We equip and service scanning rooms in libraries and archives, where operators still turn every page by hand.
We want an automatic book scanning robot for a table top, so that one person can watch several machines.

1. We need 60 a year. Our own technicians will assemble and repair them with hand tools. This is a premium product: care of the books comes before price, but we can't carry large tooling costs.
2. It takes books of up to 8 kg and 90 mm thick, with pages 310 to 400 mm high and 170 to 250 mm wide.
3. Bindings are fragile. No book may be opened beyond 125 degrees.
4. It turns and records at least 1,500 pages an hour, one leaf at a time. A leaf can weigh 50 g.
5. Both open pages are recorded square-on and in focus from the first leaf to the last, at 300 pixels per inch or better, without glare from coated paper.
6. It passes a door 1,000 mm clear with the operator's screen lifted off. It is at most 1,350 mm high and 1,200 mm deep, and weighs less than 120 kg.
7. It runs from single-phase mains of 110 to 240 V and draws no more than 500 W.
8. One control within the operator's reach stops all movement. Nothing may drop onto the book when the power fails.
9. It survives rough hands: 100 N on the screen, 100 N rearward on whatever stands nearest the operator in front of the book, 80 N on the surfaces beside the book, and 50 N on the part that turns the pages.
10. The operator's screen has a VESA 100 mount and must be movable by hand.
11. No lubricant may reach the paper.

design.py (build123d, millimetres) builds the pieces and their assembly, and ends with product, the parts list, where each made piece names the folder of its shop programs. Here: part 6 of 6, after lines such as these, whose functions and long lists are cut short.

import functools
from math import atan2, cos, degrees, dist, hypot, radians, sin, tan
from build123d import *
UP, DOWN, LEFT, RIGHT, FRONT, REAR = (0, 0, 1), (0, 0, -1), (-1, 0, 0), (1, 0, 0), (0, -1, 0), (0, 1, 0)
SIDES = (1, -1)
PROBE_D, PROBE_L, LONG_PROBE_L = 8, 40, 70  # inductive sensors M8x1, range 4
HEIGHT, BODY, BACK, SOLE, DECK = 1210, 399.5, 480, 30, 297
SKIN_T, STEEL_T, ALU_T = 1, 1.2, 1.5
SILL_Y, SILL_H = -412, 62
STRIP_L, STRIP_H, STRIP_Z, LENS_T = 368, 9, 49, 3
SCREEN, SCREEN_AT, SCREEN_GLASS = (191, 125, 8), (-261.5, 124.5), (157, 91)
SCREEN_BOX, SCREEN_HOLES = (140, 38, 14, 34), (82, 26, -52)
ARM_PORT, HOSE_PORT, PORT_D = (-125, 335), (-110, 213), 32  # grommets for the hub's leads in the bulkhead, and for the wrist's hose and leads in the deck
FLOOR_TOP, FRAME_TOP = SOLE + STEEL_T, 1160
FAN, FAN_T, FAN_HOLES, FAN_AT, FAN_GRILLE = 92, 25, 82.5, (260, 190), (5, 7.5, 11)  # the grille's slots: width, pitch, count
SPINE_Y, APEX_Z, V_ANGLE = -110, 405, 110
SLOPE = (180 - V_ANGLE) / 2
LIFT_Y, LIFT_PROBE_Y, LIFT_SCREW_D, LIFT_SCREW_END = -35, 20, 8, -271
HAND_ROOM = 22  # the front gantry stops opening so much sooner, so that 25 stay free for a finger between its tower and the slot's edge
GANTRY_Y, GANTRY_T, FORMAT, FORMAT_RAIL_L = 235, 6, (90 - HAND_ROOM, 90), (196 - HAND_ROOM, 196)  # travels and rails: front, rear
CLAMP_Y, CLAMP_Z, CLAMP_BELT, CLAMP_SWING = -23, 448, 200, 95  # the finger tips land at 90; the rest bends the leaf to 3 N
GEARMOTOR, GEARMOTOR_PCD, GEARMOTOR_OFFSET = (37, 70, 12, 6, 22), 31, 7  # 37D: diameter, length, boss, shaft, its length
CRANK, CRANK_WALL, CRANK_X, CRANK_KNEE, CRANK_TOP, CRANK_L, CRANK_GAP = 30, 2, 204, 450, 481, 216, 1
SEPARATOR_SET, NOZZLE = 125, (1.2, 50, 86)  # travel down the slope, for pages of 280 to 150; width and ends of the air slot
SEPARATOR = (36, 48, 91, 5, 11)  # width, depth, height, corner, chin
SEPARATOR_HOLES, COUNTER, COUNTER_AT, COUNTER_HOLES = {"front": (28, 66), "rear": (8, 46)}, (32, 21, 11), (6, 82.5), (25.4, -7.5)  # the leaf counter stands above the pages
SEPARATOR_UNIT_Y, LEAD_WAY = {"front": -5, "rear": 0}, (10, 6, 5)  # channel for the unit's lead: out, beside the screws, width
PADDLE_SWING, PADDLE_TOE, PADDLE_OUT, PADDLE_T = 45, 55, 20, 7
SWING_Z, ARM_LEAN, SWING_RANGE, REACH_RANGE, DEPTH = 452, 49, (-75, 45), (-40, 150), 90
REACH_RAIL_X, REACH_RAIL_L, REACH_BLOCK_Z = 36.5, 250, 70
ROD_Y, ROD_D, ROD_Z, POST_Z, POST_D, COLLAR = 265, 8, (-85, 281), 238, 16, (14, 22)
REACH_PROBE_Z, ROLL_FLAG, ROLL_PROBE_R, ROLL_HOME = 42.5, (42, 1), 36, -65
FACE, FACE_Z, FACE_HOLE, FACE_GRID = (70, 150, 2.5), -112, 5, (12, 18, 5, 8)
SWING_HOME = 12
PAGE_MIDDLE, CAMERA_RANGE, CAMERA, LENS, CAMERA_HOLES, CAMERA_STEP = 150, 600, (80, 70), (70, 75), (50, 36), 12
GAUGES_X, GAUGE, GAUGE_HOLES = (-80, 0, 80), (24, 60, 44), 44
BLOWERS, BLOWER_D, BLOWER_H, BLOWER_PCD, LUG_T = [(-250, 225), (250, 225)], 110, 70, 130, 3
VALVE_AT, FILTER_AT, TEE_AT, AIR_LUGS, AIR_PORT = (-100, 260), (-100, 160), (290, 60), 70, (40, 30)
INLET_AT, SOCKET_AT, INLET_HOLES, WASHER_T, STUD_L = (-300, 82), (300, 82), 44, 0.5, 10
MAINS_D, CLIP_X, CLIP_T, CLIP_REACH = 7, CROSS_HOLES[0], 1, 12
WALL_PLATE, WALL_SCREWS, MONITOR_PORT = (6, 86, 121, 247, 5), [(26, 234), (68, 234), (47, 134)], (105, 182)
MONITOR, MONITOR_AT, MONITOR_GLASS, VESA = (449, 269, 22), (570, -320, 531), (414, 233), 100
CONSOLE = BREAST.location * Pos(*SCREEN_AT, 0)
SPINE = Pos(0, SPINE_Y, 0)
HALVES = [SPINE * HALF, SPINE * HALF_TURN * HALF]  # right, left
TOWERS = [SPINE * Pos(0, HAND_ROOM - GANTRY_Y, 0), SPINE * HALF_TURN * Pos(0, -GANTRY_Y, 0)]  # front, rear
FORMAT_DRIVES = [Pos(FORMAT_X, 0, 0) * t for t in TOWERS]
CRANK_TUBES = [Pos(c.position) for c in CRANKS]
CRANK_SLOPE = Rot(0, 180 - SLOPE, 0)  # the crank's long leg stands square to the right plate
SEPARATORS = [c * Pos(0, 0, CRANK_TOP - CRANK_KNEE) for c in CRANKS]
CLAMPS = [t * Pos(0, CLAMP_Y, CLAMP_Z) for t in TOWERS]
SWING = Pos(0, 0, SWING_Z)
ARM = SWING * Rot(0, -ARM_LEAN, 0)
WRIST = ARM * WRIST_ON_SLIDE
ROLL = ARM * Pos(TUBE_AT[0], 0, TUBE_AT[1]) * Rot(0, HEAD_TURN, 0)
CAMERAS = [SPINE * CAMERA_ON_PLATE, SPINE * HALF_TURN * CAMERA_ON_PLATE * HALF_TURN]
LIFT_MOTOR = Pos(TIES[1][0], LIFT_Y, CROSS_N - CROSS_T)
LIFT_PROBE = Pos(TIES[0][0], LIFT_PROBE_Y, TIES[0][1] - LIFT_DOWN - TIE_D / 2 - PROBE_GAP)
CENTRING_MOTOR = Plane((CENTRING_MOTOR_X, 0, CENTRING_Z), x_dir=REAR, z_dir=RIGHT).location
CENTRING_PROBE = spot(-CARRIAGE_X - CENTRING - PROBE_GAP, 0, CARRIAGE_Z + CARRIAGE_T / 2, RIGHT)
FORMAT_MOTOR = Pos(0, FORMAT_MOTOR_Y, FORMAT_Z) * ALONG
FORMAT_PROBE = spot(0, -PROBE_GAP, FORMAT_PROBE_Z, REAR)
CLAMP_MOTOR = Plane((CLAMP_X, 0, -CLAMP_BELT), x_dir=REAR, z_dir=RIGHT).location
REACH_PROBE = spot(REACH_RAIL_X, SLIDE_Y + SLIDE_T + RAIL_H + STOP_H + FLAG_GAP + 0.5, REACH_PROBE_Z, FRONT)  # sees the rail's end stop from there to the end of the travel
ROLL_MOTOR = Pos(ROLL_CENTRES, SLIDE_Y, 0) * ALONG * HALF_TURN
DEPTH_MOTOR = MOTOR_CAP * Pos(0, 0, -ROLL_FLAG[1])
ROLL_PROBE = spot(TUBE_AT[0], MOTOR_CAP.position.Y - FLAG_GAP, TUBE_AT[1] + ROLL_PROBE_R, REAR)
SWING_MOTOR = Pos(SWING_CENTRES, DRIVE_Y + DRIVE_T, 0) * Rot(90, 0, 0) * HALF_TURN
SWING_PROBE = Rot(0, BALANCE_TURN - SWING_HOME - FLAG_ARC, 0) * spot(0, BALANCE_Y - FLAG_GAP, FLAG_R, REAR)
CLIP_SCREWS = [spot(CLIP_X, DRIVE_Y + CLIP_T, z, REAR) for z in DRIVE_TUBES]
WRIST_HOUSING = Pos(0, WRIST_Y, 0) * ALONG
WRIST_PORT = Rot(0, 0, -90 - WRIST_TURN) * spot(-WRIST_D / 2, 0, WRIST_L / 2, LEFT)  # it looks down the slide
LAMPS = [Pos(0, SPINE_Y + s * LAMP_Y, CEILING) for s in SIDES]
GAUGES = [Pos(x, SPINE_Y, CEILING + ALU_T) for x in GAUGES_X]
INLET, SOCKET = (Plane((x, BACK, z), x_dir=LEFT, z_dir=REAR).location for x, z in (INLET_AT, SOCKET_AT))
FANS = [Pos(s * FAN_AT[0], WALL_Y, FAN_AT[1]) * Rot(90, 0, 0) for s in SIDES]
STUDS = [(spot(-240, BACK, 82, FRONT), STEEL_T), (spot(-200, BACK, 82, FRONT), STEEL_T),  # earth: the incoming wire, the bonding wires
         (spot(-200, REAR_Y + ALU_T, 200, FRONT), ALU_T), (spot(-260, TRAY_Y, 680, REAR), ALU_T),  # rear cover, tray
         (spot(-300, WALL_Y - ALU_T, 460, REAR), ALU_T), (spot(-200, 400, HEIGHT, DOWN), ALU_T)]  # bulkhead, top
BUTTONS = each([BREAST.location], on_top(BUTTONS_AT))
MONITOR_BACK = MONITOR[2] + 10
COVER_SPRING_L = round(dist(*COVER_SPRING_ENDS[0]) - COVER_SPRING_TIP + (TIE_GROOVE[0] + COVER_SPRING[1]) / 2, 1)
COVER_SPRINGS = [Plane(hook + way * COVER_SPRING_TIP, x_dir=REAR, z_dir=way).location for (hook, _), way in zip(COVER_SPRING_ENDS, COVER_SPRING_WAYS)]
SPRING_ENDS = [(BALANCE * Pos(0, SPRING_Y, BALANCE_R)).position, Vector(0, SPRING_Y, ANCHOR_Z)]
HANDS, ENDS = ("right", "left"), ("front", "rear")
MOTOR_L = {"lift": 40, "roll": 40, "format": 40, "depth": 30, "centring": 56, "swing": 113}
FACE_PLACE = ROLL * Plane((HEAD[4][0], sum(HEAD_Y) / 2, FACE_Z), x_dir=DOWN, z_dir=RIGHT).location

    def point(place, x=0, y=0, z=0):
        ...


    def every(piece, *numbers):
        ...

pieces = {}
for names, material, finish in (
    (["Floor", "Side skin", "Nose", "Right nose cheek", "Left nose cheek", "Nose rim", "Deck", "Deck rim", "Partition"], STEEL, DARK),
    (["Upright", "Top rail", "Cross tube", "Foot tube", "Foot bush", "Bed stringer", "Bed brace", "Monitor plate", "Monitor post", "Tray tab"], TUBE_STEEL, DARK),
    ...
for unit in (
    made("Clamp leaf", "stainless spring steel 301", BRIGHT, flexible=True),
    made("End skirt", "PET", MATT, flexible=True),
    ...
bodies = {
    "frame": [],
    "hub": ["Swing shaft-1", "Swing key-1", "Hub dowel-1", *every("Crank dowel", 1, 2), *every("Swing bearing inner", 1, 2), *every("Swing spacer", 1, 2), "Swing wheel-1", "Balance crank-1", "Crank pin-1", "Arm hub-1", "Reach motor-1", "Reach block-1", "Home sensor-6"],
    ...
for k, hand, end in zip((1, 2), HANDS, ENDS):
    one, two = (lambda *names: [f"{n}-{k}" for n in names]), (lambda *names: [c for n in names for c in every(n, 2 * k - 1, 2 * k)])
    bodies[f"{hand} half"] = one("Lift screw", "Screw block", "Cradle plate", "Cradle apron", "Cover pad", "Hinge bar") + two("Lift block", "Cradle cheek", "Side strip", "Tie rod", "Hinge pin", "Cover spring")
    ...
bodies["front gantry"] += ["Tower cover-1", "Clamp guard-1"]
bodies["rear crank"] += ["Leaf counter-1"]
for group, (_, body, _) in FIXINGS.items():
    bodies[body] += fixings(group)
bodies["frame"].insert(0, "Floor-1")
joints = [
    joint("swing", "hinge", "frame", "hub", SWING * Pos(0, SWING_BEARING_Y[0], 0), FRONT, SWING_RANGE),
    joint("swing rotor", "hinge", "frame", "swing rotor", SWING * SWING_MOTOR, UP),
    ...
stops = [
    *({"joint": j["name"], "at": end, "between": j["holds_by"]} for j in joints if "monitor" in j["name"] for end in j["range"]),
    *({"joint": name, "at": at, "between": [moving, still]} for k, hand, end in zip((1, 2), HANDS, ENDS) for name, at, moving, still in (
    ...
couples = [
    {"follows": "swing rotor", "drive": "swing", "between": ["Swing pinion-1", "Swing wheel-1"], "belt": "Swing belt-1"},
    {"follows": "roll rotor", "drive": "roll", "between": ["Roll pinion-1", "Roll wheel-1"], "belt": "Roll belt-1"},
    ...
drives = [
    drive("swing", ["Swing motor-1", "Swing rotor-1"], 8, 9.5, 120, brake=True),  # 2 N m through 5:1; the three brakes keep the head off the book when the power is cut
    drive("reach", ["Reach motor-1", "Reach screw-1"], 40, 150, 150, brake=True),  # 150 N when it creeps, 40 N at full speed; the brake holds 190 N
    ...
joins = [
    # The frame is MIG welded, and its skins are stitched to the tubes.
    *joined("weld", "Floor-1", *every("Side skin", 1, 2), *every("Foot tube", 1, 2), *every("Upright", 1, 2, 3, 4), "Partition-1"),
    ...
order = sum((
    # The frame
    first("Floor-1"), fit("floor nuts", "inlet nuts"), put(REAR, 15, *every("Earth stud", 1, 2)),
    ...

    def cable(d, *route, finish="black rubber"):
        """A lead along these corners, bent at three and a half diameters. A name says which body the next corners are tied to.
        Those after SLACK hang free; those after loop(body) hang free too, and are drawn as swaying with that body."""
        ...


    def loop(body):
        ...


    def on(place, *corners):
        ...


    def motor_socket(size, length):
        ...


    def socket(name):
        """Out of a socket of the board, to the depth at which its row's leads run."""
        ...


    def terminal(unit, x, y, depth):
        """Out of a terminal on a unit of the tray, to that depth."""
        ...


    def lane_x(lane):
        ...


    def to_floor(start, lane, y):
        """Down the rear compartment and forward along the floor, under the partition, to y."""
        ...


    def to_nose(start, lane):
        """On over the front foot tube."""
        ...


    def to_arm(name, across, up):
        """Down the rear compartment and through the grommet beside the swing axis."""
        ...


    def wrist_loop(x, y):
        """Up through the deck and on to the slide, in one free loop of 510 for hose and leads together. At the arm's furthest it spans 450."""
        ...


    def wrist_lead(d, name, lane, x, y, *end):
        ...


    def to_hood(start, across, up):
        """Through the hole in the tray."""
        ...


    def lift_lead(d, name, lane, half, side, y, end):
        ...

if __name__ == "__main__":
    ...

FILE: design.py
    def down_crank(crank, x, y, top):
        """Down the inside of a crank, and out of its open end."""
        foot = point(crank * CRANK_SLOPE, x / 2 - 4, 0, CRANK_L + 14)
        return [point(crank, -x * top[0], y, top[1]), point(crank, -x * top[0], y, -x * top[0] * tan(radians(SLOPE / 2))), point(crank * CRANK_SLOPE, x, y, 120), foot, (*foot[:2], 185)]

    def crank_lead(name, lane, k, y):
        end, crank, middle = ENDS[k], CRANK_TUBES[k], CRANK_TUBES[k].position.Y + SIDES[k] * FORMAT[k] / 2
        top = CRANK_TOP - CRANK_KNEE + sum(SEPARATOR_HOLES[end]) / 2
        inside = down_crank(crank, LEAD_WAY[0], y, (1, top - 8))
        return cable(3.5, f"{end} crank", point(crank, -SEPARATOR[0] / 2, y, top + 3), *inside, SLACK, (inside[-1][0], middle, 100), "frame", (300, middle, 100),
                     (lane_x(lane), middle, 100), *to_floor(socket(name), lane, middle)[::-1])

    def clamp_lead(k, lane):
        gantry, tie = f"{ENDS[k]} gantry", point(TOWERS[k], -99, 95, FLOOR_TOP + 10)
        return cable(WIRE, *to_floor(socket(f"{ENDS[k]} clamp"), lane, tie[1]), tie, loop("frame"), point(TOWERS[k], -99, 25, 66), loop(gantry), point(TOWERS[k], -99, -55, 100),
                     gantry, *on(CLAMPS[k] * CLAMP_MOTOR * Pos(-GEARMOTOR_OFFSET, 0, -GEARMOTOR[1]), (0, -70, -45), (0, 0, -45), (0, 0, 0)))

    def air_hose(k, *start):
        end, crank = ENDS[k], CRANK_TUBES[k]
        inside = down_crank(crank, -8, 0, (0, CRANK_TOP - CRANK_KNEE + 12))
        return cable(8, *start, f"{end} crank", *inside[::-1], finish=HOSE)

    # Rails
    #   Mains, 110 to 240 V, 5 A: inlet with fuse T 8 A, switch and filter > two P-clips > drive supply > camera supply.
    #   Earth: inlet > a stud of its own on the floor; from a second stud to rear cover, tray and bulkhead, and from the tray to the top. The partition is welded in.
    #   24 V, 16.7 A: drive supply > board (supply) and the safety relay's coil. Behind a fuse of 3 A it feeds the 5 V converter, the sensors, lamps, light strip and fans.
    #   24 V drives, 12 A: a fuse of 15 A > board (relay) > the safety relay's contacts > board. The stop button latches and drops the relay, which cuts all motors, blowers and the paddle and lets the brakes fall in.
    #     Each lead that takes this rail off the board has a fuse under its plug's rating: swing 5 A (VH, 10 A); each blower 3 A, and paddle, valve and brakes together 3 A (XH, 3 A).
    #   12 V, 12.5 A: camera supply > fuse block > each camera (2 A) and the computer (7.5 A), which passes it on to the monitor and the touch screen. The start button wakes the computer.
    # Drives, each by its own lead from the socket of its name
    #   swing: the motor's own closed-loop driver, 3 A; power, step, direction and alarm; the driver lifts the brake
    #   reach, roll, depth, centring, both lifts, both formats: a DRV8825 module each, 2.2 A; one MOSFET lifts the brakes of reach and roll, through two more cores of their leads
    #   both clamps: a DRV8871 bridge each, limited to 0.95 A; motor and encoder in one lead
    #   paddle: one MOSFET pulls it in for 0.08 s, timed by a capacitor, and another holds it through 54 ohm, at 2 W in the coil; the leaf counter shares its lead
    #   valve, lamps, light strip: low-side MOSFETs; blowers: their own drivers, by a speed signal; fans: always on
    # Sensors
    #   eight home sensors, the leaf sensor and the leaf counter: pulled-up inputs. Swing, reach and roll have theirs at the parked pose. An arm that covers the swing's sensor first swings back off it; then they home in this order: reach, roll, swing
    #   left of the parked pose the controller holds the reach under 110, which keeps slide and screw off the window
    #   the clamps home against their stop pins, and the depth axis against the end of its groove
    #   laser gauge, two height sensors and the valve's vacuum sensor: analogue inputs; cameras: data leads to the computer
    SLACK, HOSE, EARTH, WIRE, SIGNAL = "slack", "#1c1c1e rubber", "#b5c400 rubber", 5, 4
    stud = lambda k, *heights: on(STUDS[k][0], *((0, 0, z) for z in heights))
    (reach, port_z), outlet_x = AIR_PORT, BLOWERS[1][0] + 40
    clip = point(CLIP_SCREWS[0], 0, -CLIP_REACH, MAINS_D / 2)[:2]
    port_z, probe = port_z + FLOOR_TOP, point(SWING * SWING_PROBE, z=-LONG_PROBE_L)
    cables = [
        # Supplies
        cable(MAINS_D, *on(INLET, (0, 0, -45), (0, 0, -90)), (*clip, 280), (*clip, 590), (-300, 410, 650), *terminal("Drive supply", 50, -45, 410)[::-1]),
        cable(3, *on(INLET, (0, -20, -45), (0, -20, -60)), *stud(0, 60, STUD_L), finish=EARTH),
        cable(3, *stud(1, STUD_L, 50), *stud(2, 48, STUD_L), finish=EARTH),
        cable(3, *stud(1, STUD_L, 70), (-260, 410, 200), *stud(3, 75, STUD_L), finish=EARTH),
        cable(3, *stud(1, STUD_L, 85), (-300, 380, 300), *stud(4, 70, STUD_L), finish=EARTH),
        cable(3, *stud(3, STUD_L, 60), (-345, 395, 720), (-345, 395, 1120), *stud(5, 55, STUD_L), finish=EARTH),
        cable(7, *terminal("Drive supply", 60, 45, 400), *terminal("Camera supply", 60, -35, 400)[::-1]),
        cable(7, *terminal("Drive supply", -95, 30, 400), (80, 400, 790), (socket("supply")[0][0], 400, socket("supply")[0][2]), socket("supply")[0]),
        cable(SIGNAL, *terminal("Drive supply", -95, 50, 440), *terminal("Safety relay", -35, -12, 440)[::-1]),
        cable(7, *terminal("Safety relay", -35, 12, 452), (socket("relay")[0][0], 452, socket("relay")[0][2]), socket("relay")[0]),
        cable(6, *terminal("Camera supply", -65, 30, 415), *terminal("Fuse block", 10, 30, 415)[::-1]),
        cable(6, *terminal("Fuse block", -10, 30, 415), *terminal("Computer", 80, -50, 415)[::-1]),
        cable(SIGNAL, *socket("computer"), *terminal("Computer", 20, -50, socket("computer")[1][1])[::-1]),
        cable(6, *terminal("Computer", -80, -50, 455), (280, 455, 330), (SOCKET_AT[0], 420, 150), *on(SOCKET, (0, 0, -60), (0, 0, -30))),
        # Console and monitor
        cable(SIGNAL, *to_floor(terminal("Safety relay", 35, -12, 440), -8, -290), *on(BUTTONS[0], (0, 0, -75), (0, 0, -32))),
        cable(SIGNAL, *to_floor(terminal("Computer", 40, -50, 440), -6, -290), *on(BUTTONS[1], (0, 0, -75), (0, 0, -32))),
        cable(6, *to_floor(terminal("Computer", 0, -50, 440), 1, -250), (SCREEN_AT[0], -280, 90), (SCREEN_AT[0], -370, 230), (SCREEN_AT[0], -370, 322), point(CONSOLE, 0, SCREEN_BOX[3], -SCREEN_BOX[2])),
        cable(7, *to_floor(terminal("Computer", -60, -50, 440), 25, 120), (358, 120, FLOOR_TOP + 4), (358, *MONITOR_PORT), (432, *MONITOR_PORT), loop("frame"), (462, 112, 160), loop("monitor link"), (500, 112, 150), (520, 112, 185),
              "monitor link", (520, 112, 215), loop("monitor link"), (520, 135, 255), loop("monitor arm"), (515, 130, 310), "monitor arm", (524, 80, 325), (546, -200, 478),
              loop("monitor arm"), (540, -225, 455), loop("monitor"), (535, -245, 425), "monitor", (540, -272, 455), (540, MONITOR_AT[1] + MONITOR_BACK, 460)),
        # Hood
        *(cable(6, *to_hood(terminal(unit, x, y, depth), side * 14, up), (side * across, 200, 1170), (side * across, SPINE_Y + 30, 1170), *on(camera, (0, offset, sum(LENS[1:] + CAMERA[1:]) + 45), (0, offset, sum(LENS[1:] + CAMERA[1:]))))
          for side, camera in zip(SIDES, CAMERAS) for unit, x, y, depth, up, across, offset in (("Computer", 60 + 10 * side, 20, 428, 11, 325, 10), ("Fuse block", 10 * side, 0, 428, 3, 340, -10))),
        *(cable(SIGNAL, *to_hood(socket(name), x / 10, -7), (x, 150, 1020), (x, SPINE_Y, 1020), point(gauge, z=GAUGE[2])) for name, x, gauge in zip(("left height", "laser", "right height"), GAUGES_X, GAUGES)),
        *(cable(WIRE, *to_hood(socket(f"{end} lamp"), side * 6, -16), (side * 30, 200, 1000), (0, lamp.position.Y, 1000), point(lamp)) for end, side, lamp in zip(ENDS[::-1], SIDES, LAMPS)),
        # Base
        *(cable(SIGNAL, *socket(f"{hand} fan"), (*socket(f"{hand} fan")[1][:2], 320), (side * FAN_AT[0], 370, 320), *on(fan, (0, 90, -FAN_T / 2), (0, FAN / 2, -FAN_T / 2))) for hand, side, fan in zip(HANDS, SIDES, FANS)),
        cable(SIGNAL, *to_nose(socket("light strip"), 8), (lane_x(8), -375, 62), (lane_x(8), SILL_Y + STEEL_T + 3, STRIP_Z)),
        *(cable(WIRE, *to_floor(socket(name), lane, 285), (lane_x(lane), 285, 135), (x + 15, 285, 135), (x + 15, y + 15, 135), (x + 15, y + 15, FLOOR_TOP + high)) for name, lane, (x, y), high in (
            ("vacuum blower", -7, BLOWERS[0], BLOWER_H), ("pressure blower", 27, BLOWERS[1], BLOWER_H))),
        cable(WIRE, *to_floor(socket("valve"), -5, 280), (lane_x(-5), 280, 125), (VALVE_AT[0], 275, 125), (VALVE_AT[0], 275, FLOOR_TOP + 70)),
        # Cradle and gantries
        cable(WIRE, *to_floor(socket("centring"), 0, SPINE_Y), *on(SPINE * CENTRING_MOTOR, (0, -150, 5 - MOTOR_L["centring"]), motor_socket(23, MOTOR_L["centring"]))),
        cable(SIGNAL, *to_floor(socket("centring home"), -1, SPINE_Y + 20), (-228, SPINE_Y + 20, 100), (-228, SPINE_Y + 20, 173), point(SPINE * CENTRING_PROBE, z=-PROBE_L)),
        *(lead for hand, side, half, lane in zip(HANDS, SIDES, HALVES, (20, 4)) for lead in (
            lift_lead(WIRE, f"{hand} lift", lane, half, side, side * (LIFT_Y - 24), [point(LIFT_MOTOR, 0, -24, -80), point(LIFT_MOTOR, 0, -24, -MOTOR_L["lift"])]),
            lift_lead(SIGNAL, f"{hand} lift home", lane + 1, half, side, -side * LIFT_Y, [point(LIFT_PROBE, z=-PROBE_L - 60), point(LIFT_PROBE, z=-PROBE_L)]))),
        cable(WIRE, *to_nose(socket("front format"), 11), *on(FORMAT_DRIVES[0] * FORMAT_MOTOR, (0, 80, -62), (0, -24, -62), (0, -24, -MOTOR_L["format"]))),
        cable(SIGNAL, *to_nose(socket("front format home"), 15), (lane_x(15), -425, 100), *on(FORMAT_DRIVES[0] * FORMAT_PROBE, (0, 0, -PROBE_L - 65), (0, 0, -PROBE_L))),
        cable(WIRE, *to_floor(socket("rear format"), 12, 240), *on(FORMAT_DRIVES[1] * FORMAT_MOTOR, (0, -24, -80), (0, -24, -MOTOR_L["format"]))),
        cable(SIGNAL, *to_floor(socket("rear format home"), 13, 260), *on(FORMAT_DRIVES[1] * FORMAT_PROBE, (0, 0, -PROBE_L - 80), (0, 0, -PROBE_L))),
        clamp_lead(0, 6), clamp_lead(1, 7),
        crank_lead("leaf", 22, 0, SEPARATOR_UNIT_Y["front"] + LEAD_WAY[1]),
        crank_lead("paddle", 23, 1, -SEPARATOR_UNIT_Y["rear"] - LEAD_WAY[1]),
        cable(2.5, "rear crank", *on(SEPARATORS[1] * Pos(0, SEPARATOR_UNIT_Y["rear"] + LEAD_WAY[1], 0),  # the leaf counter's tail joins that lead behind the solenoid
                                     (SEPARATOR[0] / 2, 0, 74), (LEAD_WAY[0], 0, 66), (LEAD_WAY[0], 0, 34), (SEPARATOR[0] / 2, 0, 30))),
        # Arm
        cable(7, *socket("swing"), (*socket("swing")[1][:2], 640), *on(SWING * SWING_MOTOR, (0, -100, 5 - MOTOR_L["swing"]), motor_socket(23, MOTOR_L["swing"]))),
        cable(SIGNAL, *socket("swing home"), (*socket("swing home")[1][:2], 690), (-96, 410, 640), (-96, 410, probe[2]), (-96, 322, probe[2]), (probe[0], 322, probe[2]), probe),
        cable(WIRE, *to_arm("reach", 8, 6), (ARM_PORT[0] + 8, 278, ARM_PORT[1] + 6), loop("frame"), (-40, 278, 320), loop("hub"), point(ARM, -80, 278, -85), "hub", *on(ARM, (-45, 275, 0), (-50, ROD_Y, 77), (-27, ROD_Y, 77))),
        cable(3, *to_arm("reach home", 10, -1), (ARM_PORT[0] + 10, 290, ARM_PORT[1] - 1), loop("frame"), (-40, 300, 316), loop("hub"), point(ARM, -80, 302, -85),
              "hub", *on(ARM, (-30, 306, 25), (REACH_RAIL_X, 306, REACH_PROBE_Z)), point(ARM * REACH_PROBE, z=-PROBE_L)),
        wrist_lead(WIRE, "roll", -2, 5, -9, *on(WRIST * ROLL_MOTOR, (0, -65, 5 - MOTOR_L["roll"]), motor_socket(17, MOTOR_L["roll"]))),
        wrist_lead(3, "roll home", -3, -9, 0, *on(ARM, (116, 213, 60), (92, 213, 100), (92, 213, ROLL_PROBE.position.Z)), *on(ARM * ROLL_PROBE, (0, 0, -PROBE_L - 18), (0, 0, -PROBE_L))),
        wrist_lead(SIGNAL, "depth", -4, -3, 9, *on(ARM, (122, 222, 55), (76, 222, 100), (76, 222, 160), (76, 299, 160)),  # through the slide's window, and loosely round the motor
                   loop("slide"), *on(ROLL, (-45, 299, 36), (0, 299, 60)), loop("roll tube"), *on(ROLL, (60, 299, 0), (30, 299, -60)),
                   "roll tube", *on(ROLL * DEPTH_MOTOR, (0, -50, 5 - MOTOR_L["depth"]), motor_socket(11, MOTOR_L["depth"]))),
        # Vacuum: wrist > valve > filter > blower
        cable(12, (VALVE_AT[0] - reach, VALVE_AT[1], port_z), (-184, VALVE_AT[1], port_z), (-184, VALVE_AT[1], 150), *wrist_loop(0, 0), point(WRIST * WRIST_HOUSING * WRIST_PORT, z=20), finish=HOSE),
        cable(12, (VALVE_AT[0] + reach, VALVE_AT[1], port_z), (-5, VALVE_AT[1], port_z), (-5, FILTER_AT[1], port_z), (FILTER_AT[0] + reach, FILTER_AT[1], port_z), finish=HOSE),
        cable(12, (FILTER_AT[0] - reach, FILTER_AT[1], port_z), (-184, FILTER_AT[1], port_z), (-184, FILTER_AT[1] - 30, 190), (*BLOWERS[0], 190), (*BLOWERS[0], FLOOR_TOP + BLOWER_H + 15), finish=HOSE),
        # Separator air: blower > manifold > both cranks
        cable(12, (outlet_x, BLOWERS[1][1] - 75, FLOOR_TOP + 25), (TEE_AT[0], TEE_AT[1] + reach, port_z), finish=HOSE),
        air_hose(0, (TEE_AT[0], TEE_AT[1] - reach, port_z), (TEE_AT[0], -200, port_z), (330, -270, 70), loop("frame"), (345, -335, 72), loop("front crank"), (350, HAND_ROOM - 385, 120)),
        air_hose(1, (*TEE_AT, FLOOR_TOP + 50), (*TEE_AT, 115), loop("frame"), (345, TEE_AT[1] + 10, 115), loop("rear crank"), (355, 150, 105)),
    ]

    HIGH = REACH_RANGE[1] - 4
    OVER, PARK = (-12, HIGH, -30), (SWING_HOME, HIGH, ROLL_HOME)  # over the left page; out of both cameras' sight

    def arm_at(swing, reach, roll, seconds, **more):
        return {"move": {"swing": swing, "reach": reach, "roll": roll, **more}, "seconds": seconds}

    def clamps(angle):
        return {"front clamp": angle, "rear clamp": angle}

    product = {
        "name": "Automatic book scanning robot",
        "yearly": 60,
        "pieces": pieces,
        "bodies": bodies,
        "joins": joins,
        "joints": joints,
        "stops": stops,
        "couples": couples,
        "drives": drives,
        "tools": [{"on": "Suction face-1", "at": point(FACE_PLACE, z=FACE[2]), "payload_kg": 0.05},
                  *({"on": f"Cradle plate-{k}", "at": point(half, PAGE_MIDDLE, 0, 0), "payload_kg": 8} for k, half in enumerate(HALVES, 1))],
        "springs": [{"copy": "Balance spring-1", "from": ["hub", list(SPRING_ENDS[0])], "to": ["frame", list(SPRING_ENDS[1])]},
                    *({"copy": f"Cover spring-{2 * k + n + 1}", "from": [f"{hand} cover", point(half * spring)], "to": [f"{hand} half", point(half * spring, z=COVER_SPRING_L)]}
                      for k, (hand, half) in enumerate(zip(HANDS, HALVES)) for n, spring in enumerate(COVER_SPRINGS))],
        "cables": cables,
        "order": order,
        "carries": [{"on": every("Cradle plate", 1, 2), "newtons": 80}],
        "show": [
            arm_at(*OVER, 1.2, **{"right lift": -55, "left lift": -25, "centring": -15, "front format": 25 - HAND_ROOM, "rear format": 25, "depth": 68}),
            arm_at(*PARK, 0.5, **clamps(CLAMP_SWING)),
            {"light": True, "seconds": 0.3},  # both cameras take their page
            arm_at(-35, HIGH, 10, 0.5, **clamps(0)),
            arm_at(-75, 103, 30, 0.45),  # the head lies down on the right leaf
            arm_at(-48, 71, 38, 0.4, paddle=PADDLE_SWING),
            arm_at(-3, 68, 33, 0.5, paddle=0),
            arm_at(*OVER, 0.6),
            arm_at(*PARK, 0.5, **{"right lift": -54, "left lift": -26}),  # it rolls off the leaf over the left page, and the halves follow the stacks
            {"move": clamps(CLAMP_SWING), "seconds": 0.5},
            {"light": True, "seconds": 0.3},
        ],
        "spec": {
            "grams": 91000, "size": [None, None, HEIGHT], "volts": 230, "watts": 500,
            "mates": [["Monitor-1", "VESA 100"]],
            "loads": [{"on": "Monitor-1", "newtons": 100}, {"on": "Clamp guard-1", "newtons": 100, "way": list(REAR)}, {"on": "Vacuum head-1", "newtons": 50},
                      {"on": "Deck-1", "newtons": 80, "at": [-220, 60, DECK]}, {"on": "Nose-1", "newtons": 80, "at": [-220, -260, DECK]}],
            "flows": [{"of": "air", "bar": 0.06, "in": point(FACE_PLACE, 0, FACE_GRID[1] / 2, 1), "out": point(WRIST * WRIST_HOUSING * WRIST_PORT, z=18), "bore": 4},
                      *({"of": "air", "bar": 0.06, "in": point(head, z=-16), "out": point(head, 0, 21, sum(NOZZLE[1:]) / 2), "bore": 1} for head in SEPARATORS)],
        },
    }
